Small machine shops, college workshops and test labs want to grip and release round bar quickly on small lathes and rotary stations. They need a pneumatic rotary collet chuck that they can order from a catalogue and fit themselves. Their spindles differ in length and at the rear end, but all carry the same adaptor.

The chuck opens and closes hundreds of times a shift, among coolant and chips, in rooms up to 35 °C. Bar up to 15 mm must pass through. The work must not shift along the spindle as it is gripped. The box holds the fixings for mounting and the tools for changing collets, but no collets or hoses. Hoses must stay clear of the work.

The maker is a small turning and grinding shop with two fitters and little money for dedicated tooling.

The chuck must fit:
- **Adaptor:** register 60 mm in diameter, under 4 mm high; four M5 threads, 12 mm deep, on an 82 mm circle.
- **Collet, size 15:** 19 mm shank, 10° half angle, 76 mm long, M18 x 1.2 rear thread, three slits at least 1.8 mm wide.
- **Air:** filtered and oiled, 0.3 to 0.7 MPa, through 6 mm hose.

| Need | Target or limit |
|---|---|
| Yearly volume | 800 |
| Closing force on the collet at 0.6 MPa | 1,300 N or more |
| Spindle speed | 3,500 rpm |
| Workpiece | up to 1 kg |
| Collet opening, on diameter | 0.75 mm or more |
| Shift of the work when gripped | 0.05 mm at most |
| Run-out of the collet seat | 0.02 mm at most |
| Diameter, air fittings included | 115 mm at most |
| Length from the adaptor | 90 mm at most |
| Mass of all that is supplied | 3.2 kg at most |
| Air used while running, at 0.6 MPa | 120 l/min at most |
| Temperature where hoses connect | 60 °C at most |
| Cost to make | €350; dedicated tooling €8,000 |

---

Heights below are measured along the bore from the mounting face.

1. **Keep the whole drive ahead of the spindle.** A cylinder behind the headstock with a drawtube would need a tube length and a rear fixing for each lathe, so one catalogue item could not serve. I put an annular piston round the collet. Bar passes through it, and only the adaptor matters.

2. **Hold the collet still and move its seat.** If the collet is drawn back into a fixed taper, a bar 0.3 mm smaller moves 0.15 / tan 10° = 0.85 mm along the spindle. The limit is 0.05 mm. So the collet screws into the rear cover, and a tapered sleeve slides forward over its head. A stroke of 2.5 mm gives 2 × 2.5 × tan 10° = 0.88 mm of opening.

3. **Size one piston for the thrust.** I allow 15 % for seal friction and pressure drop.
   - The area needed is 1,300 / (0.85 × 0.6) = 2,549 mm². Round a 25 mm hub this asks for a bore of 62.2 mm, so I take 63 mm.
   - Its area is π/4 × (63² − 25²) = 2,626 mm², which gives 1,339 N on the collet.
   - A return spring would have only 39 N to spare, so air also opens the chuck: π/4 × (63² − 29²) × 0.6 = 1,474 N before losses.
   - A second piston in tandem would add at least its own 9 mm and the 2.5 mm stroke. The length would grow from 80.5 to 92 mm, past the limit.
   - With 5° of friction on the taper, the grip is 1,339 / tan 15° = 5.0 kN. At a friction of 0.1 it holds 500 N along the bar, against 10 N for a 1 kg workpiece.

4. **Pass air into the turning neck without rubbing.** The 45 mm neck runs at π × 0.045 × 3,500 / 60 = 8.2 m/s. A rubbing seal pressed on by 0.7 MPa would heat and wear at that speed. Instead, a stationary ring runs with a gap of 0.011 mm a side at most, grinding error included.
   - The live groove leaks past lands of 3.2 and 4 mm: πDh³(p₁² − p₂²)(1/3.2 + 1/4) / (24 μ p₂) ≈ 69 l/min at 0.6 MPa with the neck centred. At the bearings' worst run-out, 0.0065 mm, the factor 1 + 1.5 × (0.0065 / 0.011)² raises this to about 106 l/min. A gap of 0.012 mm would leak about 90 l/min centred, but about 130 at that run-out, over the limit.
   - Leakage grows with the cube of the gap. At 0.014 mm it would be about 144 l/min, over the limit even when centred.
   - Bearing run-out can take 0.0065 mm, which leaves 0.0045 mm. The neck grows 0.00026 mm per kelvin, so it may run 17 K warmer than the ring at most, less what grinding error takes.
   - The ring is grey iron against a hardened neck, so a touch does not seize.

5. **Keep the ring cool and clean.** Two 45 x 58 x 7 bearings carry only the ring and its hoses. I estimate that non-contact seals keep their loss near 13 W and the rise within 10 K. Rubbing seals would lose about 118 W. At 13 W the drag is 13 / 367 rad/s = 0.035 N m, which the hoses hold. The lathe supplies all spindle torque. Three 5 mm vents lead the leak past the bearings, so either air line purges the labyrinths at both ends.

6. **Lead closing air round the piston.** Opening air drops straight from the neck into the front chamber. Closing air goes down the neck, out through the 6 mm web, down beside the cylinder and through two notches in the cover. The drillings come in opposite pairs for balance. The transfer holes leave 1.15 mm of wall to the cylinder, 0.85 mm at its grinding relief, and the cover's O-ring encloses them.

7. **Carry the run-out budget through two joints.** The cover's spigot is 0.01 mm tight in the cylinder, so that joint has no play. The sleeve has 0.006 mm of play in a guide 32.5 mm long. With 0.004 mm for grinding, a centred tilt at the sleeve's lip, fully forward, gives 2 × (0.003 + 0.006 × 10 / 32.5) + 0.004 = 0.014 mm. The guide pins' press fit could close the neck's bore, so the bore is relieved to 30 mm beside them.

8. **Let the adaptor set the flange.** The 82 mm circle, 10 mm head recesses and 1.5 mm of edge give 95 mm. A 36 mm high flange at the 115 mm limit would add about 0.93 kg of steel and break the mass limit.

9. **Cut everything from bar.** At 800 a year, a forging die for the body would draw on the tooling money and still leave the bores, seats and drillings to machine.
   - Body: 42CrMo4, whose neck can be induction hardened. Rear cover: the same steel, bought toughened, for a collet thread in regular use.
   - Sleeve: 100Cr6 at 60 HRC, because the taper rubs at every cycle.
   - Piston and nose cap: C45, which sees little wear.
   - Air block: 6061-T6, milled and anodised. Collet key: hardened 42CrMo4.

10. **Tie the hoses down.** The block bolts to the headstock and anchors both lines. Short hoses from it stop the ring from turning. The box also holds the collet key, a 2.5 mm hex key and the mounting screws.

**Making**
- Turn and drill the round pieces, then harden and grind those that need it.
- Grind the cover's recess, spigot and faces in one holding. Do the same for the body's bores, neck and rim.
- Pair each air ring, sleeve and rear cover with a body by measured size.
- Buy bearings, shims, O-rings, pins, screws, plugs and push-in fittings.

**Assembly**
1. Wash and plug the body's drillings. Press in the guide pins and dowel, and lay in the sleeve seal.
2. Screw the piston on to the sleeve with its static seal and thread locker. Fit the rim seal and slide both in from behind.
3. Fit the cover with its seals and locking screws, and draw it home with four M4 screws.
4. Press the bearings into the air ring. Warm the unit to 70 °C and slide it over the neck.
5. Add the picked shim and the nose cap before it cools, then the fittings.
6. Test stroke, leakage and run-out.

For service, the chuck comes off the adaptor, and two threads in the cover jack it off the body. Paired pieces are replaced as a set.

**Check against the brief**

| Target | Verdict |
|---|---|
| Adaptor's height and threads | Met: the recess is 4 mm deep, and the screws enter 40 − 30.5 = 9.5 mm of the 12 mm threads |
| Collet, size 15 | Met in part: shank, taper and thread match in nominal size, and the key's 1.6 mm blades enter 1.8 mm slits; the shank's clearance in the sleeve has yet to be set |
| Hundreds of cycles a shift, coolant and chips | Not shown; the wear of seals and taper must be worked out, then tried in coolant |
| 800 a year | To be tested on the first batch; about 16 a week |
| 1,300 N at 0.6 MPa | To be tested; 1,339 N with assumed losses |
| 3,500 rpm | To be tested |
| 1 kg workpiece | To be tested; 500 N of hold at 0.6 MPa, 250 N at 0.3 MPa |
| Bar 15 mm | Met: the narrowest bore is the collet's thread in the cover, 18 − 1.08 × 1.2 = 16.7 mm |
| Hoses clear of the work | To be tested on the lathe; the fittings' axes lie 20 mm or more behind the nose face |
| Opening 0.75 mm | Met: 0.88 mm at the taper, over the full stroke |
| Shift 0.05 mm | To be tested; the collet is fixed, but its thread has play, and whether the locking screws keep it from moving within that play must first be calculated |
| Run-out 0.02 mm | To be tested; 0.014 mm calculated at the lip leaves 0.006 mm for play on the adaptor's register, so its tolerance must be asked of the adaptor's maker and the recess's fit set to it |
| Diameter 115 mm | Met: 100 mm over the fittings |
| Length 90 mm | Met: 80.5 mm with the sleeve forward |
| Mass 3.2 kg | To be weighed; estimates run from 2.55 to 2.84 kg |
| Air 120 l/min | To be tested; about 69 l/min centred, and about 106 at the bearings' worst run-out |
| 60 °C at the hoses | To be tested; about 45 °C in a 35 °C room |
| €350 and €8,000 | Not costed; bar stock, one piston and catalogue bearings serve it, but machining hours, bought parts and tooling must be added up before release |

**Trade-offs that I accept, and one miss that stays open**
- Live air holds the grip, and it goes within a fraction of a second if the supply at the ring fails. The machine needs a receiver behind a check valve, and a pressure switch that stops the spindle. One need is missed: a bar must stay gripped with the closing hose pulled off until the spindle stands still, and the body does not yet trap the closing air. Before release, a check valve that the opening air lifts has to be worked out for the closing drillings, with its room, balance, leakage and cost.
- A 10 mm bar slips at about 5,000 × 0.1 × 0.005 = 2.5 N m, so cuts must be light.
- Air must be on before coolant, because the leak keeps the labyrinths clear.
- The air gap needs clean air and paired grinding.
- Mounting takes 3 and 4 mm hex keys, which the box does not hold.

design.py (build123d, millimetres) builds the pieces and their assembly, and ends with product, the parts list, where each made piece names the folder of its shop programs. Its other words: bodies: what moves as one, the first standing still; joins: how the copies of a body hold; joints: a tree, each at 0 in the pose drawn; stops: copies that meet at the end of a range; order: each copy with the way it comes from, and how far; show: about six seconds of the product at work; beside: lies by the product; part_of: the larger machine; yearly: how many are made in a year; spec: the ratings, loads, sizes and flows of such a product; drives: what moves each axis; tools: tool points with their payload.

FILE: design.py
"""Front-mounted pneumatic rotary collet chuck for size-15 collets, with the kit that it is sold with.

The rotor (body, rear cover, nose cap) bolts to a lathe's spindle adaptor and turns in a stationary air ring.
Air at port B drives the piston and its tapered sleeve forward over the collet; air at port A draws them back.
All heights of the chuck's pieces are measured along the bore from the mounting face.
"""

import math

from build123d import *


EDGE = 0.5  # chamfer of outer edges and pilots
BREAK = 0.3  # chamfer of holes and small edges
LEAD, LEAD_LENGTH = 0.5, 1.2  # lead-in that a seal passes, radial and axial
RELIEF, RELIEF_WIDTH = 0.3, 1.1  # grinding relief at a shoulder
DRILL_ANGLE = 118
PITCH = {3: 0.5, 4: 0.7, 5: 0.8}  # ISO metric coarse
CLEARANCE = {3: 3.4, 4: 4.5, 5: 5.5}
CAP_SCREW = {3: (5.5, 2.5), 4: (7, 3), 5: (8.5, 4)}  # ISO 4762: head, key
SET_SCREW_KEY = {3: 1.5, 4: 2, 5: 2.5}  # ISO 4026

# Flange and its mounting face: four M5 on PCD 82
FLANGE_D = 95
FLANGE_TOP = 36  # leaves the bolts 9.5 of thread in the adaptor
BOLT, BOLT_CIRCLE, BOLT_TURN = 5, 82, 45
BOLT_SINK_D, BOLT_SINK = 10, 5.5
RECESS_D, RECESS_DEPTH = 60, 4  # takes the spindle adaptor's register; ground in one holding with the spigot

# Joint of rear cover and body
SEAM = 12
SPIGOT_PRESS = 0.01  # ground and paired with the cylinder: the screws draw it home, and it centres the body without play
COVER_SCREW, COVER_SCREW_LENGTH, COVER_SCREW_THREAD = 4, 16, 10  # between the bolts
COVER_SINK_D, COVER_SINK = 8, 4.5
DOWEL_TURN, DOWEL_HOLE_DEPTH = 67.5, 6.5  # the dowel enters before the spigot grips, and the cover goes on one way only
JACK_TURN = 157.5  # two threads in which the cover's own screws jack it off

# Collet seat: size-15 collet, 19 mm shank, 10 degree half angle, 76 long, thread M18 x 1.2; takes bar to 15 mm
COLLET_SHANK, COLLET_ANGLE = 19, 10
COLLET_THREAD, COLLET_PITCH, COLLET_THREAD_TOP = 18, 1.2, 16.5  # cut in the rear cover
SLEEVE_D, SLEEVE_TOP, MOUTH_D = 29, 78, 24
RIM_ROUND, MOUTH_ROUND = 1, 0.6  # the rim's outer blend also leads the sleeve through its seal
THROAT = SLEEVE_TOP - (MOUTH_D - COLLET_SHANK) / 2 / math.tan(math.radians(COLLET_ANGLE))
SLEEVE_PLAY = 0.006

# Cylinder and piston
CYLINDER_D, FLOOR, CEILING, STROKE = 63, 18.5, 30, 2.5
PISTON_TOP = CEILING - STROKE
PISTON_PLAY, PILOT_PLAY = 0.2, 0.03  # only the neck guides: piston and hub touch by their seals alone
AIR_STEP, REAR_STOP_D, FRONT_STOP_D = 0.5, 38, 50  # the piston's faces stand back so that air gets under them
HUB_D, HUB_TOP, HUB_BORE, HUB_PLAY = 25, 27, 19.5, 0.15  # the sleeve's tail slides on the cover's hub
TAIL_THREAD, TAIL_PITCH, TAIL_THREAD_TOP = 32, 1, 23  # sleeve into piston
TAIL_END, TAIL_BORE_TOP = FLOOR + AIR_STEP, HUB_TOP + 2
COLLAR_D, COLLAR_BOTTOM = 36, 25.5  # the piston pushes on the sleeve's collar
COLLAR_TOP = PISTON_TOP - AIR_STEP
PIN_D, PIN_LENGTH, PIN_SEAT, PIN_CIRCLE, PIN_TURN = 4, 10, 4.5, 43, 55  # keep the piston from turning
PIN_HOLE_D, PIN_HOLE_DEPTH, PIN_PRESS, PIN_PILOT_D, PIN_PILOT_DEPTH = 4.2, 5.7, 0.01, 3.8, 5.1  # for m6 pins
GUIDE_RELIEF_D, GUIDE_BOTTOM = 30, 38  # the neck's bore stands back beside the pins, whose press fit would close it on the sleeve

# O-rings (bore, cord) and their grooves
GLAND, GLAND_WIDTH = 1.25, 2  # for a 1.5 cord
SLEEVE_SEAL, SLEEVE_SEAL_Z = (29, 1.5), 66  # at the front, so that the guide runs in oiled air and coolant stays out
HUB_SEAL, HUB_SEAL_Z = (22, 1.5), 24
TAIL_SEAL, TAIL_SEAL_SEAT, TAIL_SEAL_LEAD = (30, 1.5), 30.5, 0.55  # lies in the thread's relief
PISTON_SEAL, PISTON_SEAL_Z, PISTON_GROOVE_D, PISTON_GROOVE_WIDTH = (58, 2.5), 23.25, 58.7, 3.3
COVER_SEAL, REBATE_D, REBATE_DEPTH = (70, 2), 74, 1.6

# Two screws lock the collet; their brass tips yield before its thread does
LOCK_SCREW, LOCK_SCREW_LENGTH, LOCK_Z, LOCK_TURN = 5, 10, 8, 22.5
LOCK_TIP_D, LOCK_TIP, LOCK_TIP_SEAT = 3, 1.5, 2  # how far the tip stands out of the screw, and how deep it sits in it
LOCK_TIP_R, LOCK_THREAD_R = 9.5, 21  # backed off for a collet to go in

# Neck and bearings 6809-2RZ, 45 x 58 x 7. All four rings are tight, so only the bearings' run-out, 0.0065, comes off the air gap.
# Their seals don't rub, so ring and neck stay cool; the leak's oil mist keeps the races oiled.
BEARING_BORE, BEARING_D, BEARING_WIDTH = 45, 58, 7
INNER_RING_D, OUTER_RING_BORE = 49, 54
REAR_BEARING, FRONT_BEARING = 38, 61  # their lower faces
BEARING_TOP = FRONT_BEARING + BEARING_WIDTH
BEARING_PRESS = 0.005  # k5 on the neck and K5 in the ring, each ground to its measured bearing
NECK_SEAT_D, RING_SEAT_D = BEARING_BORE + BEARING_PRESS, BEARING_D - BEARING_PRESS
JOURNAL_D = BEARING_BORE - BEARING_PRESS  # between the seats, so that the rear bearing passes it freely
SHOULDER_D, NECK_TOP = 48.5, 71
SHIM_BORE, SHIM = 45.2, 0.5  # picked in steps of 0.01, so that the nose cap just takes out the bearings' end play

# Air ring
RING_D, RING_BOTTOM, RING_TOP, RING_EDGE = 69, 36.5, 66, 0.8
AIR_GAP = 0.011  # a side, at most; ring and neck are paired to it. It is the rotary seal, and leaks about 69 l/min by design, 106 at the bearings' worst run-out
RING_BORE = JOURNAL_D + 2 * AIR_GAP
LIP_D, MAZE_GAP = 63, 0.5  # labyrinths: the ring's lip runs in the cap's skirt, and a step of the flange in the ring's skirt
SKIRT_BORE, STEP_TOP = LIP_D + 2 * MAZE_GAP, REAR_BEARING - MAZE_GAP
ABUTMENT_D, ABUTMENT_STEP = 55, 0.5  # the shoulders touch the outer rings only, and the leak gathers in the steps
VENT_D, VENT_CIRCLE, VENT_TURN, VENTS = 5, 56, 45, 3  # join both steps and pass outside the bearings: either port purges both labyrinths
LAND_BOTTOM, LAND_TOP = REAR_BEARING + BEARING_WIDTH + ABUTMENT_STEP, FRONT_BEARING - ABUTMENT_STEP
FEED_GROOVE_D, FEED_GROOVE_WIDTH = 49, 2
OPEN_Z, CLOSE_Z = 56, 50  # ports A and B
PORTS = [(0, CLOSE_Z), (-30, OPEN_Z)]  # angle, height
PORT_THREAD, PORT_THREAD_DEPTH, PORT_FACE_D, PORT_FACE_R = 5, 5.5, 12.5, 33.8  # M5 ports
PORT_WAY_DEPTH = PORT_FACE_R - FEED_GROOVE_D / 2 + EDGE  # ends in the groove, short of the lands
RING_TURN = -1

# Air drillings of the body, each twice and opposite for balance
AIR_D, AIR_CIRCLE, OPEN_TURN, CLOSE_TURN = 2.5, 38, 10, 100
WEB_Z, TRANSFER_D, TRANSFER_CIRCLE = 33, 2.2, 67.5  # port B's air passes over the piston and down beside it
NECK_PLUG, RIM_PLUG, PLUG_LENGTH, PLUG_THREAD, PLUG_SUNK = 4, 3, 4, 5.5, 0.5
NOTCH_WIDTH, NOTCH_FLOOR, NOTCH_FROM, NOTCH_TO = 6, SEAM - 1.5, 28, 31.8  # in the cover's spigot

# Nose cap
CAP_D, FACE_D, FACE_Z, CONE_ANGLE = 67, 47, 76, 30
CONE_FOOT = FACE_Z - (CAP_D - FACE_D) / 2 * math.tan(math.radians(CONE_ANGLE))
CAP_BORE, CAP_BOTTOM = SLEEVE_D + 0.3, RING_TOP + MAZE_GAP
CAP_UNDERSIDE, CAP_PILOT_D = BEARING_TOP + SHIM, JOURNAL_D + PILOT_PLAY
NOSE_SCREW = 3
NOSE_SCREW_LENGTH, NOSE_SCREW_THREAD = 8, 7
NOSE_CIRCLE, NOSE_TURN, NOSE_SINK_D, NOSE_SINK = 37, -15, 6, 3.2
STOP_THREAD = 4  # open holes between the screws, for a work stop or a guard

# Air block: G1/4 toward the valve, G1/8 toward the chuck
BLOCK_WIDTH, BLOCK_LENGTH, BLOCK_HEIGHT = 40, 30, 18
LINE_SPACING, FIXING_D, FIXING_AT = 21, 5, (9, -5)
LINE_D = 5
G14 = dict(d=13.16, pitch=1.337, drill=11.8, depth=8)
G18 = dict(d=9.73, pitch=0.907, drill=8.8, depth=7)

# Push-in fittings for 6 mm tube: thread, its length and how much of it is screwed in, then neck, hexagon and nose
TUBE_D = 6
TUBE_DEPTH, STEM_D, STEM_LENGTH, BARB_D, BARB_LENGTH = 11, 7.6, 4, 8.4, 1  # inside the fitting
RING_FITTING = dict(thread=PORT_THREAD, length=4, engaged=4, neck=(8, 1.5), hexagon=(10, 7), nose=(9.8, 5.5), bore=2.5)
VALVE_FITTING = dict(thread=G14["d"], length=10, engaged=5.5, neck=(12, 1.5), hexagon=(14, 8), nose=(11, 1), bore=5)
CHUCK_FITTING = dict(thread=G18["d"], length=7.5, engaged=5, neck=(9, 1), hexagon=(12, 10), nose=(10.5, 1), bore=5)
BLACK_COLLAR = dict(long=10, short=10, gap=0.6, thick=1.4)
BLUE_COLLAR = dict(long=14, short=11.5, gap=1.4, thick=2.2)

# Collet key and hex key
KEY_D, KEY_HEIGHT, BLADE_HEIGHT, BLADE_WIDTH, BLADES = 26, 26, 4, 1.6, 3
KEY_HOLE_D = 5.5
KEY_HOLE_DEPTH = 10
HEX_KEY, HEX_KEY_LONG, HEX_KEY_SHORT, HEX_KEY_BEND = 2.5, 57, 19.5, 3  # ISO 2936, arms along their middle

# Where the kit lies: x, y, turn
BLOCK_AT, KEY_AT, HEX_KEY_AT = (-98, -2.4, -2), (-132, 30, 50), (-170, -42.8, -6)
BOLT_LENGTH, BOLTS_AT = 40, [(-162.6, -36.4, -11.5), (-153.9, -32, -10.5), (-145.6, -27.2, -10.5), (-134.2, -33, -1)]
BLOCK_SCREW, BLOCK_SCREW_LENGTH, BLOCK_SCREWS_AT = 4, 30, [(-127.9, -28, -1.5), (-121.2, -23.5, 2.5)]

# Air pressure in N/mm2 (0.3 to 0.7 in use), and the share of the thrust that seals and leak leave: 1.34 kN on the collet, 5 kN of grip
PRESSURE, TOP_PRESSURE, EFFICIENCY = 0.6, 0.7, 0.85
CLOSING_AREA = math.pi / 4 * (CYLINDER_D**2 - HUB_D**2)


def half_section(*points):
    """The half section of a round piece, from its corners as (diameter, height)."""
    with BuildSketch(Plane.XZ) as section:
        with BuildLine():
            Polyline(*[(d / 2, z) for d, z in points], close=True)
        make_face()
    return section.sketch


def band(d0, d1, z0, width):
    """The half section of a groove or a plain ring."""
    return half_section((d0, z0), (d1, z0), (d1, z0 + width), (d0, z0 + width))


def point_length(d):
    """How far a drill's point reaches beyond its full diameter."""
    return d / 2 / math.tan(math.radians(DRILL_ANGLE / 2))


def tap_drill(thread):
    return thread - PITCH[thread]


def drilled_depth(thread_depth, pitch):
    """A blind thread is drilled three pitches deeper."""
    return thread_depth + 3 * pitch


def hole(*steps, mouth=0):
    """A drilled hole that goes down from z = 0 in steps of (diameter, depth), with a chamfer at its mouth."""
    first, (last, end) = steps[0][0], steps[-1]
    corners, top = [(0, 0), (first + 2 * mouth, 0)], mouth
    for d, depth in steps:
        corners += [(d, -top), (d, -depth)]
        top = depth
    with BuildPart() as tool:
        revolve(half_section(*dict.fromkeys(corners), (0, -end - point_length(last))), Axis.Z)
    return tool.part


def tapped(thread, depth, drilled=None, mouth=0):
    """A blind metric thread with its tap drill's hole."""
    return hole((thread, depth), (tap_drill(thread), drilled or drilled_depth(depth, PITCH[thread])), mouth=mouth)


def around(circle, z, turn, count, down=False):
    """Places on a pitch circle, looking up the bore or down it."""
    return [Rot(0, 0, turn + 360 * i / count) * Pos(circle / 2, 0, z) * Rot(180 * down, 0, 0) for i in range(count)]


def radial(r, z, turn, count=1):
    """Places at radius r that look away from the bore."""
    return [place * Rot(0, 90, 0) for place in around(2 * r, z, turn, count)]


def make_body():
    """The rotor: flange with the cylinder in it, and the neck that carries the air ring and guides the sleeve."""
    with BuildPart() as body:
        # Flange with the labyrinth's step, bearing shoulder, journal and both bearing seats
        revolve(half_section(
            (0, SEAM), (FLANGE_D - 2 * EDGE, SEAM), (FLANGE_D, SEAM + EDGE), (FLANGE_D, FLANGE_TOP - EDGE), (FLANGE_D - 2 * EDGE, FLANGE_TOP),
            (LIP_D, FLANGE_TOP), (LIP_D, STEP_TOP - BREAK), (LIP_D - 2 * BREAK, STEP_TOP), (SHOULDER_D, STEP_TOP), (SHOULDER_D, REAR_BEARING),
            (JOURNAL_D, REAR_BEARING), (JOURNAL_D, NECK_TOP - EDGE), (JOURNAL_D - 2 * EDGE, NECK_TOP), (0, NECK_TOP)), Axis.Z)
        for z in (REAR_BEARING, FRONT_BEARING):
            revolve(band(0, NECK_SEAT_D, z, BEARING_WIDTH), Axis.Z)
        revolve(band(BEARING_BORE - 2 * RELIEF, SHOULDER_D, REAR_BEARING, RELIEF_WIDTH), Axis.Z, mode=Mode.SUBTRACT)
        # Rebate for the cover's seal, cylinder, and the sleeve's bore with its relief and seal groove
        revolve(half_section(
            (0, SEAM), (REBATE_D, SEAM), (REBATE_D, SEAM + REBATE_DEPTH), (CYLINDER_D + 2 * LEAD, SEAM + REBATE_DEPTH),
            (CYLINDER_D, SEAM + REBATE_DEPTH + LEAD_LENGTH), (CYLINDER_D, CEILING), (GUIDE_RELIEF_D + 2 * BREAK, CEILING),
            (GUIDE_RELIEF_D, CEILING + BREAK), (GUIDE_RELIEF_D, GUIDE_BOTTOM - EDGE), (SLEEVE_D, GUIDE_BOTTOM),
            (SLEEVE_D, NECK_TOP - EDGE), (SLEEVE_D + 2 * EDGE, NECK_TOP), (0, NECK_TOP)), Axis.Z, mode=Mode.SUBTRACT)
        revolve(band(0, CYLINDER_D + 2 * RELIEF, CEILING - RELIEF_WIDTH, RELIEF_WIDTH), Axis.Z, mode=Mode.SUBTRACT)
        revolve(band(0, SLEEVE_D + 2 * GLAND, SLEEVE_SEAL_Z - GLAND_WIDTH / 2, GLAND_WIDTH), Axis.Z, mode=Mode.SUBTRACT)
        # Mounting holes, threads for cap and cover, seats of the guide pins and the cover's dowel
        with Locations(*around(BOLT_CIRCLE, FLANGE_TOP, BOLT_TURN, 4)):
            add(hole((BOLT_SINK_D, BOLT_SINK), (CLEARANCE[BOLT], FLANGE_TOP), mouth=BREAK), mode=Mode.SUBTRACT)
        with Locations(*around(NOSE_CIRCLE, NECK_TOP, NOSE_TURN, 4)):
            add(tapped(NOSE_SCREW, NOSE_SCREW_THREAD, mouth=BREAK), mode=Mode.SUBTRACT)
        with Locations(*around(BOLT_CIRCLE, SEAM, 0, 4, down=True)):
            add(tapped(COVER_SCREW, COVER_SCREW_THREAD, mouth=BREAK), mode=Mode.SUBTRACT)
        with Locations(*around(PIN_CIRCLE, CEILING, PIN_TURN, 2, down=True), *around(BOLT_CIRCLE, SEAM, DOWEL_TURN, 1, down=True)):
            add(hole((PIN_D - PIN_PRESS, PIN_SEAT), (PIN_PILOT_D, PIN_PILOT_DEPTH), mouth=BREAK), mode=Mode.SUBTRACT)
        # Cross holes under both feed grooves
        with Locations(*radial(JOURNAL_D / 2 + EDGE, OPEN_Z, OPEN_TURN, 2), *radial(JOURNAL_D / 2 + EDGE, CLOSE_Z, CLOSE_TURN, 2)):
            add(hole((AIR_D, (JOURNAL_D - AIR_CIRCLE) / 2 + EDGE)), mode=Mode.SUBTRACT)
        # Port A: short drillings down to the chamber ahead of the piston
        with Locations(*around(AIR_CIRCLE, CEILING, OPEN_TURN, 2, down=True)):
            add(hole((AIR_D, OPEN_Z + AIR_D / 2 - CEILING)), mode=Mode.SUBTRACT)
        # Port B: long drillings, out through the web, and down beside the cylinder
        with Locations(*around(AIR_CIRCLE, NECK_TOP, CLOSE_TURN, 2)):
            add(tapped(NECK_PLUG, PLUG_THREAD, NECK_TOP - WEB_Z + EDGE, BREAK), mode=Mode.SUBTRACT)
        with Locations(*radial(FLANGE_D / 2, WEB_Z, CLOSE_TURN, 2)):
            add(tapped(RIM_PLUG, PLUG_THREAD, (FLANGE_D - AIR_CIRCLE) / 2), mode=Mode.SUBTRACT)
        with Locations(*around(TRANSFER_CIRCLE, SEAM, CLOSE_TURN, 2, down=True)):
            add(hole((TRANSFER_D, WEB_Z - SEAM)), mode=Mode.SUBTRACT)
    return body.part


def make_rear_cover():
    """Shuts the cylinder, holds the collet by its thread and locates the chuck on its adaptor."""
    spigot, hub = CYLINDER_D + SPIGOT_PRESS, HUB_D - HUB_PLAY
    with BuildPart() as cover:
        revolve(half_section(
            (0, 0), (FLANGE_D - 2 * EDGE, 0), (FLANGE_D, EDGE), (FLANGE_D, SEAM - EDGE), (FLANGE_D - 2 * EDGE, SEAM), (spigot, SEAM),
            (spigot, FLOOR - BREAK), (spigot - 2 * BREAK, FLOOR), (hub, FLOOR), (hub, HUB_TOP - LEAD_LENGTH), (hub - 2 * LEAD, HUB_TOP), (0, HUB_TOP)), Axis.Z)
        revolve(band(HUB_D - 2 * GLAND, HUB_D, HUB_SEAL_Z - GLAND_WIDTH / 2, GLAND_WIDTH), Axis.Z, mode=Mode.SUBTRACT)
        # Locating recess, the collet's thread, and the bore for its shank
        revolve(half_section(
            (0, 0), (RECESS_D + 2 * EDGE, 0), (RECESS_D, EDGE), (RECESS_D, RECESS_DEPTH), (COLLET_THREAD + 2 * BREAK, RECESS_DEPTH),
            (COLLET_THREAD, RECESS_DEPTH + BREAK), (COLLET_THREAD, COLLET_THREAD_TOP), (HUB_BORE, COLLET_THREAD_TOP + (HUB_BORE - COLLET_THREAD) / 2),
            (HUB_BORE, HUB_TOP - BREAK), (HUB_BORE + 2 * BREAK, HUB_TOP), (0, HUB_TOP)), Axis.Z, mode=Mode.SUBTRACT)
        revolve(band(0, RECESS_D + 2 * RELIEF, RECESS_DEPTH - RELIEF_WIDTH, RELIEF_WIDTH), Axis.Z, mode=Mode.SUBTRACT)
        # Holes for bolts and screws, jacking threads, and the dowel's hole
        with Locations(*around(BOLT_CIRCLE, 0, BOLT_TURN, 4, down=True)):
            add(hole((CLEARANCE[BOLT], SEAM), mouth=BREAK), mode=Mode.SUBTRACT)
        with Locations(*around(BOLT_CIRCLE, 0, 0, 4, down=True)):
            add(hole((COVER_SINK_D, COVER_SINK), (CLEARANCE[COVER_SCREW], SEAM), mouth=BREAK), mode=Mode.SUBTRACT)
        with Locations(*around(BOLT_CIRCLE, 0, JACK_TURN, 2, down=True)):
            add(hole((COVER_SCREW, SEAM), mouth=BREAK), mode=Mode.SUBTRACT)
        with Locations(*around(BOLT_CIRCLE, SEAM, DOWEL_TURN, 1)):
            add(hole((PIN_HOLE_D, DOWEL_HOLE_DEPTH), mouth=BREAK), mode=Mode.SUBTRACT)
        # The hex key reaches the locking screws from the rim
        with Locations(*radial(FLANGE_D / 2, LOCK_Z, LOCK_TURN, 2)):
            add(hole((CLEARANCE[LOCK_SCREW], FLANGE_D / 2 - LOCK_THREAD_R), (LOCK_SCREW, (FLANGE_D - COLLET_THREAD + LOCK_SCREW) / 2)), mode=Mode.SUBTRACT)
        # Notches lead port B's air under the piston
        with BuildSketch(Plane.XY.offset(NOTCH_FLOOR)):
            with PolarLocations((NOTCH_FROM + NOTCH_TO) / 2, 2, CLOSE_TURN):
                SlotCenterToCenter(NOTCH_TO - NOTCH_FROM, NOTCH_WIDTH)
        extrude(amount=FLOOR - NOTCH_FLOOR, mode=Mode.SUBTRACT)
    return cover.part


def make_sleeve():
    """The hardened seat that closes the collet."""
    guide, collar = SLEEVE_D - SLEEVE_PLAY, COLLAR_D - PILOT_PLAY
    with BuildPart() as sleeve:
        # Threaded tail, seat of the static seal, collar and guide
        revolve(half_section(
            (0, TAIL_END), (TAIL_THREAD - 1.4 * TAIL_PITCH, TAIL_END), (TAIL_THREAD, TAIL_END + 0.7 * TAIL_PITCH), (TAIL_THREAD, TAIL_THREAD_TOP),
            (TAIL_SEAL_SEAT, TAIL_THREAD_TOP), (TAIL_SEAL_SEAT, COLLAR_BOTTOM), (collar - 2 * BREAK, COLLAR_BOTTOM), (collar, COLLAR_BOTTOM + BREAK),
            (collar, COLLAR_TOP), (guide, COLLAR_TOP), (guide, SLEEVE_TOP), (0, SLEEVE_TOP)), Axis.Z)
        revolve(band(guide - 2 * RELIEF, COLLAR_D, COLLAR_TOP, RELIEF_WIDTH), Axis.Z, mode=Mode.SUBTRACT)
        # Bore for the hub, guide for the collet's shank, and the taper
        revolve(half_section(
            (0, TAIL_END), (HUB_D + 2 * LEAD, TAIL_END), (HUB_D, TAIL_END + LEAD_LENGTH), (HUB_D, TAIL_BORE_TOP), (COLLET_SHANK + 2 * EDGE, TAIL_BORE_TOP),
            (COLLET_SHANK, TAIL_BORE_TOP + EDGE), (COLLET_SHANK, THROAT), (MOUTH_D, SLEEVE_TOP), (0, SLEEVE_TOP)), Axis.Z, mode=Mode.SUBTRACT)
        # Rounded rim
        fillet(sleeve.edges().group_by(Axis.Z)[-1].sort_by(SortBy.RADIUS)[-1], RIM_ROUND)
        fillet(sleeve.edges().group_by(Axis.Z)[-1].sort_by(SortBy.RADIUS)[0], MOUTH_ROUND)
    return sleeve.part


def make_piston():
    """Double-acting ring piston, screwed on to the sleeve's tail."""
    rim, seal_bore = CYLINDER_D - PISTON_PLAY, TAIL_SEAL_SEAT + 2 * GLAND
    with BuildPart() as piston:
        revolve(half_section(
            (0, FLOOR), (REAR_STOP_D, FLOOR), (REAR_STOP_D, FLOOR + AIR_STEP), (rim - 2 * EDGE, FLOOR + AIR_STEP), (rim, FLOOR + AIR_STEP + EDGE),
            (rim, PISTON_TOP - EDGE), (rim - 2 * EDGE, PISTON_TOP), (0, PISTON_TOP)), Axis.Z)
        revolve(band(PISTON_GROOVE_D, CYLINDER_D, PISTON_SEAL_Z - PISTON_GROOVE_WIDTH / 2, PISTON_GROOVE_WIDTH), Axis.Z, mode=Mode.SUBTRACT)
        # Thread, bore for the static seal, pilot for the collar, and the step for port A's air
        revolve(half_section(
            (0, FLOOR), (TAIL_THREAD, FLOOR), (TAIL_THREAD, TAIL_THREAD_TOP), (seal_bore, TAIL_THREAD_TOP), (seal_bore, COLLAR_BOTTOM - TAIL_SEAL_LEAD),
            (seal_bore + 2 * BREAK, COLLAR_BOTTOM), (COLLAR_D, COLLAR_BOTTOM), (COLLAR_D, COLLAR_TOP - BREAK), (COLLAR_D + 2 * BREAK, COLLAR_TOP),
            (FRONT_STOP_D, COLLAR_TOP), (FRONT_STOP_D, PISTON_TOP), (0, PISTON_TOP)), Axis.Z, mode=Mode.SUBTRACT)
        with Locations(*around(PIN_CIRCLE, COLLAR_TOP, PIN_TURN, 2)):
            add(hole((PIN_HOLE_D, PIN_HOLE_DEPTH), mouth=BREAK), mode=Mode.SUBTRACT)
    return piston.part


def make_air_ring():
    """The stationary half of the rotary union. It is grey iron, whose graphite lets the lands bear a touch of the hard neck without seizing."""
    rear_shoulder = REAR_BEARING + BEARING_WIDTH
    with BuildPart() as ring:
        revolve(half_section(
            (0, RING_BOTTOM), (RING_D - 2 * EDGE, RING_BOTTOM), (RING_D, RING_BOTTOM + EDGE), (RING_D, RING_TOP - RING_EDGE),
            (RING_D - 2 * RING_EDGE, RING_TOP), (LIP_D, RING_TOP), (LIP_D, BEARING_TOP - BREAK), (LIP_D - 2 * BREAK, BEARING_TOP), (0, BEARING_TOP)), Axis.Z)
        # Skirt, rear seat, lands and front seat
        revolve(half_section(
            (0, RING_BOTTOM), (SKIRT_BORE, RING_BOTTOM), (SKIRT_BORE, REAR_BEARING), (RING_SEAT_D + 2 * EDGE, REAR_BEARING), (RING_SEAT_D, REAR_BEARING + EDGE),
            (RING_SEAT_D, rear_shoulder), (ABUTMENT_D, rear_shoulder), (ABUTMENT_D, LAND_BOTTOM), (RING_BORE + 2 * BREAK, LAND_BOTTOM),
            (RING_BORE, LAND_BOTTOM + BREAK), (RING_BORE, LAND_TOP - BREAK), (RING_BORE + 2 * BREAK, LAND_TOP), (ABUTMENT_D, LAND_TOP),
            (ABUTMENT_D, FRONT_BEARING), (RING_SEAT_D, FRONT_BEARING), (RING_SEAT_D, BEARING_TOP - EDGE), (RING_SEAT_D + 2 * EDGE, BEARING_TOP),
            (0, BEARING_TOP)), Axis.Z, mode=Mode.SUBTRACT)
        for z in (rear_shoulder - RELIEF_WIDTH, FRONT_BEARING):
            revolve(band(0, BEARING_D + 2 * RELIEF, z, RELIEF_WIDTH), Axis.Z, mode=Mode.SUBTRACT)
        # Vents, which keep the leak's pressure off the bearings' seals
        with Locations(*around(VENT_CIRCLE, BEARING_TOP, VENT_TURN, VENTS)):
            Hole(VENT_D / 2)
        # Feed grooves and ports
        for turn, z in PORTS:
            revolve(band(0, FEED_GROOVE_D, z - FEED_GROOVE_WIDTH / 2, FEED_GROOVE_WIDTH), Axis.Z, mode=Mode.SUBTRACT)
            with Locations(*radial(PORT_FACE_R, z, turn)):
                Cylinder(PORT_FACE_D / 2, RING_D / 2 - PORT_FACE_R + EDGE, align=(Align.CENTER, Align.CENTER, Align.MIN), mode=Mode.SUBTRACT)
                add(hole((PORT_THREAD, PORT_THREAD_DEPTH), (tap_drill(PORT_THREAD), PORT_THREAD_DEPTH + 2 * PITCH[PORT_THREAD]),
                         (AIR_D, PORT_WAY_DEPTH)), mode=Mode.SUBTRACT)
    return ring.part


def make_nose_cap():
    """The conical cap that sets the bearings and throws chips and coolant off the air ring."""
    with BuildPart() as cap:
        revolve(half_section(
            (CAP_BORE, NECK_TOP), (CAP_PILOT_D, NECK_TOP), (CAP_PILOT_D, CAP_UNDERSIDE + BREAK), (CAP_PILOT_D + 2 * BREAK, CAP_UNDERSIDE),
            (SKIRT_BORE, CAP_UNDERSIDE), (SKIRT_BORE, CAP_BOTTOM), (CAP_D - 2 * BREAK, CAP_BOTTOM), (CAP_D, CAP_BOTTOM + BREAK), (CAP_D, CONE_FOOT),
            (FACE_D, FACE_Z), (CAP_BORE + 2 * BREAK, FACE_Z), (CAP_BORE, FACE_Z - BREAK)), Axis.Z)
        with Locations(*around(NOSE_CIRCLE, FACE_Z, NOSE_TURN, 4)):
            add(hole((NOSE_SINK_D, NOSE_SINK), (CLEARANCE[NOSE_SCREW], FACE_Z - NECK_TOP), mouth=BREAK / 2), mode=Mode.SUBTRACT)
        with Locations(*around(NOSE_CIRCLE, FACE_Z, NOSE_TURN + 45, 4)):
            add(hole((STOP_THREAD, FACE_Z - NECK_TOP), mouth=BREAK / 2), mode=Mode.SUBTRACT)
    return cap.part


def block_ports(side):
    """The two ports in the block's near (-1) or far (1) face, looking out."""
    return [Pos(x, side * BLOCK_LENGTH / 2, BLOCK_HEIGHT / 2) * Rot(-90 * side, 0, 0) for x in (-LINE_SPACING / 2, LINE_SPACING / 2)]


def make_air_block():
    """Screwed to the headstock, it anchors both air lines; the short hoses from it keep the ring from turning."""
    with BuildPart() as block:
        Box(BLOCK_WIDTH, BLOCK_LENGTH, BLOCK_HEIGHT, align=(Align.CENTER, Align.CENTER, Align.MIN))
        chamfer(block.edges().filter_by(Plane.XY), BREAK)
        for side, port in ((-1, G14), (1, G18)):
            with Locations(*block_ports(side)):
                add(hole((port["d"], port["depth"]), (port["drill"], drilled_depth(port["depth"], port["pitch"]))), mode=Mode.SUBTRACT)
        with Locations(*block_ports(1)):
            Hole(LINE_D / 2, BLOCK_LENGTH)
        with Locations(*[(0, y, BLOCK_HEIGHT) for y in FIXING_AT]):
            add(hole((FIXING_D, BLOCK_HEIGHT), mouth=BREAK), mode=Mode.SUBTRACT)
    return block.part


def make_collet_key():
    """Its three blades enter the collet's slits, to screw it in by hand."""
    with BuildPart() as key:
        Cylinder(KEY_D / 2, KEY_HEIGHT, align=(Align.CENTER, Align.CENTER, Align.MIN))
        chamfer(key.edges().sort_by(Axis.Z)[0], EDGE)
        with BuildSketch(Plane.XY.offset(KEY_HEIGHT)):
            with PolarLocations(KEY_D / 2, BLADES):
                Rectangle(KEY_D, BLADE_WIDTH)
            Circle(KEY_D / 2, mode=Mode.INTERSECT)
        extrude(amount=BLADE_HEIGHT)
        with Locations((0, 0, KEY_HEIGHT + BLADE_HEIGHT)):
            add(hole((KEY_HOLE_D, KEY_HOLE_DEPTH)), mode=Mode.SUBTRACT)
    return key.part


# Bought pieces


def make_cap_screw(d, length):
    head, key = CAP_SCREW[d]
    with BuildPart() as screw:
        revolve(half_section((0, -length), (0.76 * d, -length), (d, 0.12 * d - length), (d, 0), (head, 0), (head, 0.9 * d), (head - 0.2 * d, d), (0, d)), Axis.Z)
        with BuildSketch(Plane.XY.offset(d)):
            RegularPolygon(key / 2, 6, major_radius=False)
        extrude(amount=-0.55 * d, mode=Mode.SUBTRACT)
    return screw.part


def make_set_screw(d, length):
    with BuildPart() as screw:
        revolve(half_section((0, -length), (0.76 * d, -length), (d, 0.12 * d - length), (d, 0), (0, 0)), Axis.Z)
        with BuildSketch():
            RegularPolygon(SET_SCREW_KEY[d] / 2, 6, major_radius=False)
        extrude(amount=-0.4 * length, mode=Mode.SUBTRACT)
    return screw.part


def make_locking_screw():
    with BuildPart() as screw:
        add(make_set_screw(LOCK_SCREW, LOCK_SCREW_LENGTH))
        revolve(band(0, LOCK_TIP_D, -LOCK_SCREW_LENGTH, LOCK_TIP_SEAT), Axis.Z, mode=Mode.SUBTRACT)
    return screw.part


def make_locking_tip():
    """The brass plug in a locking screw's end; z = 0 is the screw's top."""
    with BuildPart() as tip:
        revolve(band(0, LOCK_TIP_D, -LOCK_SCREW_LENGTH - LOCK_TIP, LOCK_TIP + LOCK_TIP_SEAT), Axis.Z)
        chamfer(tip.edges().sort_by(Axis.Z)[0], BREAK)
    return tip.part


def make_guide_pin():
    with BuildPart() as pin:
        Cylinder(PIN_D / 2, PIN_LENGTH, align=(Align.CENTER, Align.CENTER, Align.MIN))
        chamfer(pin.edges().filter_by(GeomType.CIRCLE), PIN_D / 10)
    return pin.part


def make_o_ring(bore, cord):
    with BuildPart() as ring:
        Torus((bore + cord) / 2, cord / 2)
    return ring.part


def make_inner_ring():
    with BuildPart() as ring:
        revolve(band(BEARING_BORE, INNER_RING_D, 0, BEARING_WIDTH), Axis.Z)
        chamfer(ring.edges().filter_by(GeomType.CIRCLE).sort_by(SortBy.RADIUS)[:2], BREAK)
    return ring.part


def make_outer_ring():
    with BuildPart() as ring:
        revolve(band(OUTER_RING_BORE, BEARING_D, 0, BEARING_WIDTH), Axis.Z)
        chamfer(ring.edges().filter_by(GeomType.CIRCLE).sort_by(SortBy.RADIUS)[-2:], BREAK)
        revolve(band(INNER_RING_D + 0.1, OUTER_RING_BORE, BREAK, BEARING_WIDTH - 2 * BREAK), Axis.Z)
    return ring.part


def make_bearing_shim():
    """Lies between the nose cap and the front bearing's inner ring."""
    with BuildPart() as shim:
        revolve(band(SHIM_BORE, INNER_RING_D, 0, SHIM), Axis.Z)
    return shim.part


def fitting_top(size):
    """How far a fitting's metal body stands out of its port."""
    return size["length"] - size["engaged"] + size["neck"][1] + size["hexagon"][1] + size["nose"][1]


def make_fitting(size):
    """A push-in fitting's body, with z = 0 at the port's face."""
    thread, (neck_d, neck), (flats, hexagon), (nose_d, _) = size["thread"], size["neck"], size["hexagon"], size["nose"]
    tip, top, corners = -size["engaged"], fitting_top(size), 1.13 * flats
    root = tip + size["length"]
    low, high = root + neck, root + neck + hexagon
    with BuildPart() as fitting:
        with BuildSketch(Plane.XY.offset(low)):
            RegularPolygon(flats / 2, 6, major_radius=False)
        extrude(amount=hexagon)
        revolve(half_section((0, low), (flats - EDGE, low), (corners, low + 0.8), (corners, high - 0.8), (flats - EDGE, high), (0, high)), Axis.Z, mode=Mode.INTERSECT)
        revolve(half_section((0, tip), (thread - 2 * EDGE, tip), (thread, tip + EDGE), (thread, root), (neck_d, root), (neck_d, low), (0, low)), Axis.Z)
        revolve(half_section((0, high), (nose_d, high), (nose_d, top - EDGE), (nose_d - 2 * EDGE, top), (0, top)), Axis.Z)
        with Locations((0, 0, top)):
            add(hole((STEM_D, STEM_LENGTH), (TUBE_D, TUBE_DEPTH), (size["bore"], top - tip)), mode=Mode.SUBTRACT)
        revolve(band(0, BARB_D, top - STEM_LENGTH, BARB_LENGTH), Axis.Z, mode=Mode.SUBTRACT)
    return fitting.part


def make_release_collar(size):
    """Pressed in, it lets the tube go; z = 0 is the end of the fitting's body."""
    with BuildPart() as collar:
        with BuildSketch(Plane.XY.offset(size["gap"])):
            if size["long"] > size["short"]:
                Ellipse(size["long"] / 2, size["short"] / 2)
            else:
                Circle(size["long"] / 2)
        extrude(amount=size["thick"])
        fillet(collar.edges().filter_by(Plane.XY), EDGE)
        revolve(band(0, STEM_D, -STEM_LENGTH, STEM_LENGTH + size["gap"]), Axis.Z)
        revolve(band(0, BARB_D, -STEM_LENGTH, BARB_LENGTH), Axis.Z)
        Hole(TUBE_D / 2 + 0.05, 2 * STEM_LENGTH)
    return collar.part


def make_hex_key():
    with BuildPart() as key:
        with BuildLine() as path:
            FilletPolyline((0, HEX_KEY_LONG, HEX_KEY / 2), (0, 0, HEX_KEY / 2), (HEX_KEY_SHORT, 0, HEX_KEY / 2), radius=HEX_KEY_BEND)
        with BuildSketch(Plane((0, HEX_KEY_LONG, HEX_KEY / 2), x_dir=(1, 0, 0), z_dir=(0, -1, 0))):
            RegularPolygon(HEX_KEY / 2, 6, major_radius=False)
        sweep(path=path.line)
    return key.part


def laid(x, y, turn):
    return Pos(x, y, 0) * Rot(0, 0, turn)


def lying(at, d, length):
    """A cap screw on the bench, resting on its head's rim and its tip."""
    head = CAP_SCREW[d][0]
    lean = math.atan((head - d) / 2 / (length - 0.12 * d))
    return laid(*at) * Pos(0, 0, head / 2 * math.cos(lean)) * Rot(90 - math.degrees(lean), 0, 0)

LOCKS = radial(LOCK_TIP_R + LOCK_TIP + LOCK_SCREW_LENGTH, LOCK_Z, LOCK_TURN, 2)
RING_PORTS = [radial(PORT_FACE_R, z, RING_TURN + turn)[0] * Rot(0, 0, spin) for (turn, z), spin in zip(PORTS, (15, 20))]
VALVE_PORTS = [laid(*BLOCK_AT) * port * Rot(0, 0, spin) for port, spin in zip(block_ports(-1), (15, -10))]
CHUCK_PORTS = [laid(*BLOCK_AT) * port * Rot(0, 0, spin) for port, spin in zip(block_ports(1), (-10, -10))]

if __name__ == "__main__":
    inner_ring, outer_ring, guide_pin = make_inner_ring(), make_outer_ring(), make_guide_pin()
    nose_screw, cover_screw = make_cap_screw(NOSE_SCREW, NOSE_SCREW_LENGTH), make_cap_screw(COVER_SCREW, COVER_SCREW_LENGTH)
    bolt, block_screw = make_cap_screw(BOLT, BOLT_LENGTH), make_cap_screw(BLOCK_SCREW, BLOCK_SCREW_LENGTH)
    lock_screw, lock_tip = make_locking_screw(), make_locking_tip()
    neck_plug, rim_plug = make_set_screw(NECK_PLUG, PLUG_LENGTH), make_set_screw(RIM_PLUG, PLUG_LENGTH)
    ring_fitting, valve_fitting, chuck_fitting = make_fitting(RING_FITTING), make_fitting(VALVE_FITTING), make_fitting(CHUCK_FITTING)
    black_collar, blue_collar = make_release_collar(BLACK_COLLAR), make_release_collar(BLUE_COLLAR)
    assembly = Compound(children=[
        Location() * make_body(),  # Body-1
        Location() * make_rear_cover(),  # Rear cover-1
        Location() * make_sleeve(),  # Sleeve-1
        Location() * make_piston(),  # Piston-1
        Location() * make_nose_cap(),  # Nose cap-1
        Rot(0, 0, RING_TURN) * make_air_ring(),  # Air ring-1
        *[Pos(0, 0, z) * inner_ring for z in (REAR_BEARING, FRONT_BEARING)],  # Bearing inner ring
        *[Pos(0, 0, z) * outer_ring for z in (REAR_BEARING, FRONT_BEARING)],  # Bearing outer ring
        Pos(0, 0, BEARING_TOP) * make_bearing_shim(),  # Bearing shim-1
        Pos(0, 0, SLEEVE_SEAL_Z) * make_o_ring(*SLEEVE_SEAL),  # Sleeve seal-1
        Pos(0, 0, HUB_SEAL_Z) * make_o_ring(*HUB_SEAL),  # Hub seal-1
        Pos(0, 0, PISTON_SEAL_Z) * make_o_ring(*PISTON_SEAL),  # Piston seal-1
        Pos(0, 0, (TAIL_THREAD_TOP + COLLAR_BOTTOM) / 2) * make_o_ring(*TAIL_SEAL),  # Tail seal-1
        Pos(0, 0, SEAM + REBATE_DEPTH / 2) * make_o_ring(*COVER_SEAL),  # Cover seal-1
        *[place * guide_pin for place in around(PIN_CIRCLE, CEILING + PIN_SEAT - PIN_LENGTH, PIN_TURN, 2)],  # Guide pin
        *[place * make_guide_pin() for place in around(BOLT_CIRCLE, SEAM + PIN_SEAT - PIN_LENGTH, DOWEL_TURN, 1)],  # Cover dowel
        *[place * nose_screw for place in around(NOSE_CIRCLE, FACE_Z - NOSE_SINK, NOSE_TURN, 4)],  # Nose screw
        *[place * cover_screw for place in around(BOLT_CIRCLE, COVER_SINK, 0, 4, down=True)],  # Cover screw
        *[place * lock_screw for place in LOCKS],  # Locking screw
        *[place * lock_tip for place in LOCKS],  # Locking screw tip
        *[place * neck_plug for place in around(AIR_CIRCLE, NECK_TOP - PLUG_SUNK, CLOSE_TURN, 2)],  # Neck plug
        *[place * rim_plug for place in radial(FLANGE_D / 2 - PLUG_SUNK, WEB_Z, CLOSE_TURN, 2)],  # Rim plug
        *[port * ring_fitting for port in RING_PORTS],  # Ring fitting
        *[port * Pos(0, 0, fitting_top(RING_FITTING)) * black_collar for port in RING_PORTS],  # Ring fitting collar
        laid(*BLOCK_AT) * make_air_block(),  # Air block-1
        *[port * valve_fitting for port in VALVE_PORTS],  # Inlet fitting
        *[port * Pos(0, 0, fitting_top(VALVE_FITTING)) * Rot(0, 0, turn) * blue_collar for port, turn in zip(VALVE_PORTS, (60, 0))],  # Inlet fitting collar
        *[port * chuck_fitting for port in CHUCK_PORTS],  # Outlet fitting
        *[port * Pos(0, 0, fitting_top(CHUCK_FITTING)) * blue_collar for port in CHUCK_PORTS],  # Outlet fitting collar
        laid(*KEY_AT) * make_collet_key(),  # Collet key-1
        laid(*HEX_KEY_AT) * make_hex_key(),  # Hex key-1
        *[lying(at, BOLT, BOLT_LENGTH) * bolt for at in BOLTS_AT],  # Mounting screw
        *[lying(at, BLOCK_SCREW, BLOCK_SCREW_LENGTH) * block_screw for at in BLOCK_SCREWS_AT],  # Block screw
    ])


def copies(name, count):
    return [f"{name}-{i + 1}" for i in range(count)]


def thread(male, d, pitch, z0, z1):
    return [{"male": male, "d": d, "pitch": pitch, "from": [0, 0, z0], "to": [0, 0, z1]}]


def fitting_thread(size, pitch):
    return thread(True, size["thread"], pitch, size["length"] - size["engaged"], -size["engaged"])


def o_ring(size):
    return {"bought": "ORING {}x{}".format(*size), "material": "rubber NBR"}


def spot(place, z=0):
    """The point z along a place's axis."""
    return [round(v, 2) for v in (place * Pos(0, 0, z)).position]


def screwed_in(names, places, travel):
    """Steps that bring each copy in along its own axis."""
    return [{"put": name if isinstance(name, list) else [name], "from": [round(v, 5) for v in Plane(place).z_dir], "travel": travel}
            for name, place in zip(names, places)]


def pairs(name, part):
    """Both copies of a bought unit, each with its second part."""
    return [[f"{name}-{i}", f"{name} {part}-{i}"] for i in (1, 2)]


def fittings(name):
    return pairs(name, "collar")


UP, DOWN, BLACK = [0, 0, 1], [0, 0, -1], "blackened steel"
BEARING = f"deep groove ball bearing 6809-2RZ P5 C3, non-contact seals, greased, {BEARING_BORE} x {BEARING_D} x {BEARING_WIDTH}"
BRASS_TIPPED = f"socket set screw M{LOCK_SCREW} x {LOCK_SCREW_LENGTH} with brass tip and nylon patch"
M5_FITTING, R14_FITTING, R18_FITTING = (f"push-in air fitting {size} for 6 mm tube" for size in ("M5 with gasket", "R1/4", "R1/8"))
LOOSE = [*copies("Mounting screw", 4), *copies("Block screw", 2), "Hex key-1", "Collet key-1"]
KIT = ["Air block-1", *sum(fittings("Inlet fitting") + fittings("Outlet fitting"), []), *LOOSE]

product = {
    "name": "Pneumatic rotary collet chuck, size 15",
    "yearly": 800,
    "part_of": "lathe spindle",
    "pieces": {
        "Body": {"folder": "body", "material": "alloy steel 42CrMo4", "finish": BLACK},
        "Rear cover": {"folder": "rear_cover", "material": "alloy steel 42CrMo4", "finish": BLACK},
        "Sleeve": {"folder": "sleeve", "material": "bearing steel 100Cr6", "finish": "polished steel",
                   "threads": thread(True, TAIL_THREAD, TAIL_PITCH, TAIL_END, TAIL_THREAD_TOP)},
        "Piston": {"folder": "piston", "material": "steel C45", "finish": BLACK,
                   "threads": thread(False, TAIL_THREAD, TAIL_PITCH, FLOOR, TAIL_THREAD_TOP)},
        "Nose cap": {"folder": "nose_cap", "material": "steel C45", "finish": BLACK},
        "Air ring": {"folder": "air_ring", "material": "cast iron", "finish": BLACK},
        "Air block": {"folder": "air_block", "material": "aluminium 6061-T6", "finish": "black anodised"},
        "Collet key": {"folder": "collet_key", "material": "alloy steel 42CrMo4", "finish": BLACK},
        "Bearing inner ring": {"bought": BEARING, "material": "bearing steel 100Cr6", "finish": "steel", "grams": 15},
        "Bearing outer ring": {"bought": BEARING, "material": "bearing steel 100Cr6", "finish": "steel", "grams": 24},
        "Bearing shim": {"bought": f"precision shim ring {SHIM_BORE} x {INNER_RING_D} x {SHIM}", "material": "spring steel", "finish": "steel", "grams": 1.1},
        "Sleeve seal": o_ring(SLEEVE_SEAL),
        "Hub seal": o_ring(HUB_SEAL),
        "Piston seal": o_ring(PISTON_SEAL),
        "Tail seal": o_ring(TAIL_SEAL),
        "Cover seal": o_ring(COVER_SEAL),
        "Guide pin": {"bought": f"ISO2338 {PIN_D}x{PIN_LENGTH}"},
        "Cover dowel": {"bought": f"ISO2338 {PIN_D}x{PIN_LENGTH}"},
        "Nose screw": {"bought": f"ISO4762 M{NOSE_SCREW}x{NOSE_SCREW_LENGTH}", "finish": BLACK},
        "Cover screw": {"bought": f"ISO4762 M{COVER_SCREW}x{COVER_SCREW_LENGTH}", "finish": BLACK},
        "Locking screw": {"bought": BRASS_TIPPED, "material": "alloy steel 42CrMo4", "finish": BLACK, "grams": 1.1,
                          "threads": thread(True, LOCK_SCREW, PITCH[LOCK_SCREW], 0, -LOCK_SCREW_LENGTH)},
        "Locking screw tip": {"bought": BRASS_TIPPED, "material": "brass C360", "finish": "brass", "grams": 0.2},
        "Neck plug": {"bought": f"ISO4026 M{NECK_PLUG}x{PLUG_LENGTH}", "finish": BLACK},
        "Rim plug": {"bought": f"ISO4026 M{RIM_PLUG}x{PLUG_LENGTH}", "finish": BLACK},
        "Ring fitting": {"bought": M5_FITTING, "material": "brass C360", "finish": "nickel", "grams": 6, "threads": fitting_thread(RING_FITTING, PITCH[PORT_THREAD])},
        "Ring fitting collar": {"bought": M5_FITTING, "material": "acetal (POM)", "finish": "black plastic", "grams": 0.3},
        "Inlet fitting": {"bought": R14_FITTING, "material": "brass C360", "finish": "brass", "grams": 17, "threads": fitting_thread(VALVE_FITTING, G14["pitch"])},
        "Inlet fitting collar": {"bought": R14_FITTING, "material": "acetal (POM)", "finish": "#2f5fd8 plastic", "grams": 0.5},
        "Outlet fitting": {"bought": R18_FITTING, "material": "brass C360", "finish": "brass", "grams": 11, "threads": fitting_thread(CHUCK_FITTING, G18["pitch"])},
        "Outlet fitting collar": {"bought": R18_FITTING, "material": "acetal (POM)", "finish": "#2f5fd8 plastic", "grams": 0.5},
        "Hex key": {"bought": f"hex key ISO 2936, {HEX_KEY} mm", "material": "tool steel O1", "finish": BLACK, "grams": 3},
        "Mounting screw": {"bought": f"ISO4762 M{BOLT}x{BOLT_LENGTH}", "finish": BLACK},
        "Block screw": {"bought": f"ISO4762 M{BLOCK_SCREW}x{BLOCK_SCREW_LENGTH}", "finish": BLACK},
    },
    "bodies": {
        # The kit only lies on the bench; in use the hoses keep the ring still and the spindle carries the rotor
        "stator": ["Air ring-1", *copies("Bearing outer ring", 2), *sum(fittings("Ring fitting"), []), *KIT],
        "rotor": ["Body-1", "Rear cover-1", "Cover dowel-1", "Nose cap-1", *copies("Bearing inner ring", 2), "Bearing shim-1",
                  "Sleeve seal-1", "Hub seal-1", "Cover seal-1", *copies("Guide pin", 2), *copies("Nose screw", 4), *copies("Cover screw", 4),
                  *sum(pairs("Locking screw", "tip"), []), *copies("Neck plug", 2), *copies("Rim plug", 2)],
        "piston": ["Piston-1", "Sleeve-1", "Piston seal-1", "Tail seal-1"],
    },
    "joins": [
        ["Rear cover-1", "Body-1", "press"],
        *[[ring, "Body-1", "press"] for ring in copies("Bearing inner ring", 2)],
        *[[ring, "Air ring-1", "press"] for ring in copies("Bearing outer ring", 2)],
        *[[pin, "Body-1", "press"] for pin in [*copies("Guide pin", 2), "Cover dowel-1"]],
        *[[tip, screw, "press"] for screw, tip in pairs("Locking screw", "tip")],
        # Anaerobic thread locker, which also seals the plugs and the pipe threads
        ["Piston-1", "Sleeve-1", "glue"],
        *[[screw, "Body-1", "glue"] for screw in copies("Nose screw", 4) + copies("Cover screw", 4) + copies("Neck plug", 2) + copies("Rim plug", 2)],
        *[[fitting, "Air block-1", "glue"] for fitting in copies("Inlet fitting", 2) + copies("Outlet fitting", 2)],
    ],
    "joints": [
        {"name": "spin", "type": "hinge", "on": "stator", "moves": "rotor", "at": [0, 0, (OPEN_Z + CLOSE_Z) / 2], "axis": UP},  # the lathe's spindle turns it, to 3500 rpm
        {"name": "clamp", "type": "slide", "on": "rotor", "moves": "piston", "at": [0, 0, PISTON_SEAL_Z], "axis": UP, "range": [0, STROKE]},
    ],
    "stops": [{"joint": "clamp", "at": 0, "between": ["Piston-1", "Rear cover-1"]}, {"joint": "clamp", "at": STROKE, "between": ["Piston-1", "Body-1"]}],
    # Supply: oiled air from the machine's detented 5/2 valve, by two 6 mm hoses through the air block; there are no electrics.
    # Live air holds the grip. The machine feeds it from a receiver behind a check valve, and stops its spindle by a pressure switch in line B.
    "drives": [{"joint": "clamp", "by": ["Body-1", "Piston-1"], "speed": 10,
                "rated": round(EFFICIENCY * PRESSURE * CLOSING_AREA), "peak": round(EFFICIENCY * TOP_PRESSURE * CLOSING_AREA)}],
    "tools": [{"on": "Sleeve-1", "at": [0, 0, SLEEVE_TOP], "payload_kg": 1}],  # the work sits in a collet, which is sold separately
    "beside": ["Air block-1", *LOOSE],
    "order": [
        {"put": ["Body-1"]},
        {"put": copies("Neck plug", 2), "from": UP, "travel": 8},
        *screwed_in(copies("Rim plug", 2), radial(FLANGE_D / 2, WEB_Z, CLOSE_TURN, 2), 8),
        {"put": [*copies("Guide pin", 2), "Cover dowel-1"], "from": DOWN, "travel": 25},
        {"put": ["Sleeve seal-1"], "from": UP, "travel": 8},
        {"group": "piston", "steps": [
            {"put": ["Sleeve-1"]},
            {"put": ["Tail seal-1"], "from": DOWN, "travel": 10},
            {"put": ["Piston-1"], "from": DOWN, "travel": 12},
            {"put": ["Piston seal-1"], "from": DOWN, "travel": 10}]},
        {"put": ["@piston"], "from": DOWN, "travel": 70},
        {"put": ["Cover seal-1"], "from": DOWN, "travel": 6},
        {"group": "cover", "steps": [
            {"put": ["Rear cover-1"]},
            *screwed_in(pairs("Locking screw", "tip"), LOCKS, 42),
            {"put": ["Hub seal-1"], "from": UP, "travel": 8}]},
        {"put": ["@cover"], "from": DOWN, "travel": 18},
        {"put": copies("Cover screw", 4), "from": DOWN, "travel": 25},
        # The bearings are pressed in by their outer rings. Warmed to 70 C, the unit slides over the neck, and the cap goes on before it cools.
        {"group": "air ring", "steps": [
            {"put": ["Air ring-1"]},
            {"put": ["Bearing inner ring-1", "Bearing outer ring-1"], "from": DOWN, "travel": 12},
            {"put": ["Bearing inner ring-2", "Bearing outer ring-2"], "from": UP, "travel": 12}]},
        {"put": ["@air ring"], "from": UP, "travel": 45},
        {"put": ["Bearing shim-1"], "from": UP, "travel": 15},
        {"put": ["Nose cap-1"], "from": UP, "travel": 15},
        {"put": copies("Nose screw", 4), "from": UP, "travel": 16},
        *screwed_in(fittings("Ring fitting"), RING_PORTS, 22),
        {"group": "air block", "steps": [
            {"put": ["Air block-1"]},
            *screwed_in(fittings("Inlet fitting"), VALVE_PORTS, 10),
            *screwed_in(fittings("Outlet fitting"), CHUCK_PORTS, 10)]},
        *[{"put": [name], "from": UP, "travel": 35} for name in LOOSE],
        {"put": ["@air block"], "from": UP, "travel": 35},
    ],
    "show": [
        {"move": {"clamp": STROKE}, "seconds": 0.7},
        {"move": {"spin": 720}, "seconds": 2.2},
        {"move": {"clamp": 0}, "seconds": 0.7},
        {"move": {"clamp": STROKE}, "seconds": 0.5},
        {"move": {"spin": 1080}, "seconds": 1.4},
        {"move": {"clamp": 0}, "seconds": 0.5},
    ],
    "spec": {
        "grams": 2550,
        "mates": [["Rear cover-1", f"PCD {BOLT_CIRCLE}"]],
        "work": [{"drive": "clamp", "by": "fluid", "out": "clamp", "travel": STROKE, "newtons": 1300, "rated": round(PRESSURE * CLOSING_AREA)}],
        "loads": [{"in": "Body-1", "bar": 10 * TOP_PRESSURE}],
        "flows": [
            {"of": "air", "bar": 10 * TOP_PRESSURE, "bore": 2, "in": spot(RING_PORTS[0], 10), "out": spot(around(2 * NOTCH_FROM, FLOOR - 1, CLOSE_TURN, 1)[0])},
            {"of": "air", "bar": 10 * TOP_PRESSURE, "bore": 2, "in": spot(RING_PORTS[1], 10), "out": spot(around(AIR_CIRCLE, CEILING - 1, OPEN_TURN, 1)[0])},
            *[{"of": "air", "bar": 10 * TOP_PRESSURE, "bore": 4, "in": spot(a, 10), "out": spot(b, 10)} for a, b in zip(VALVE_PORTS, CHUCK_PORTS)],
        ],
    },
}
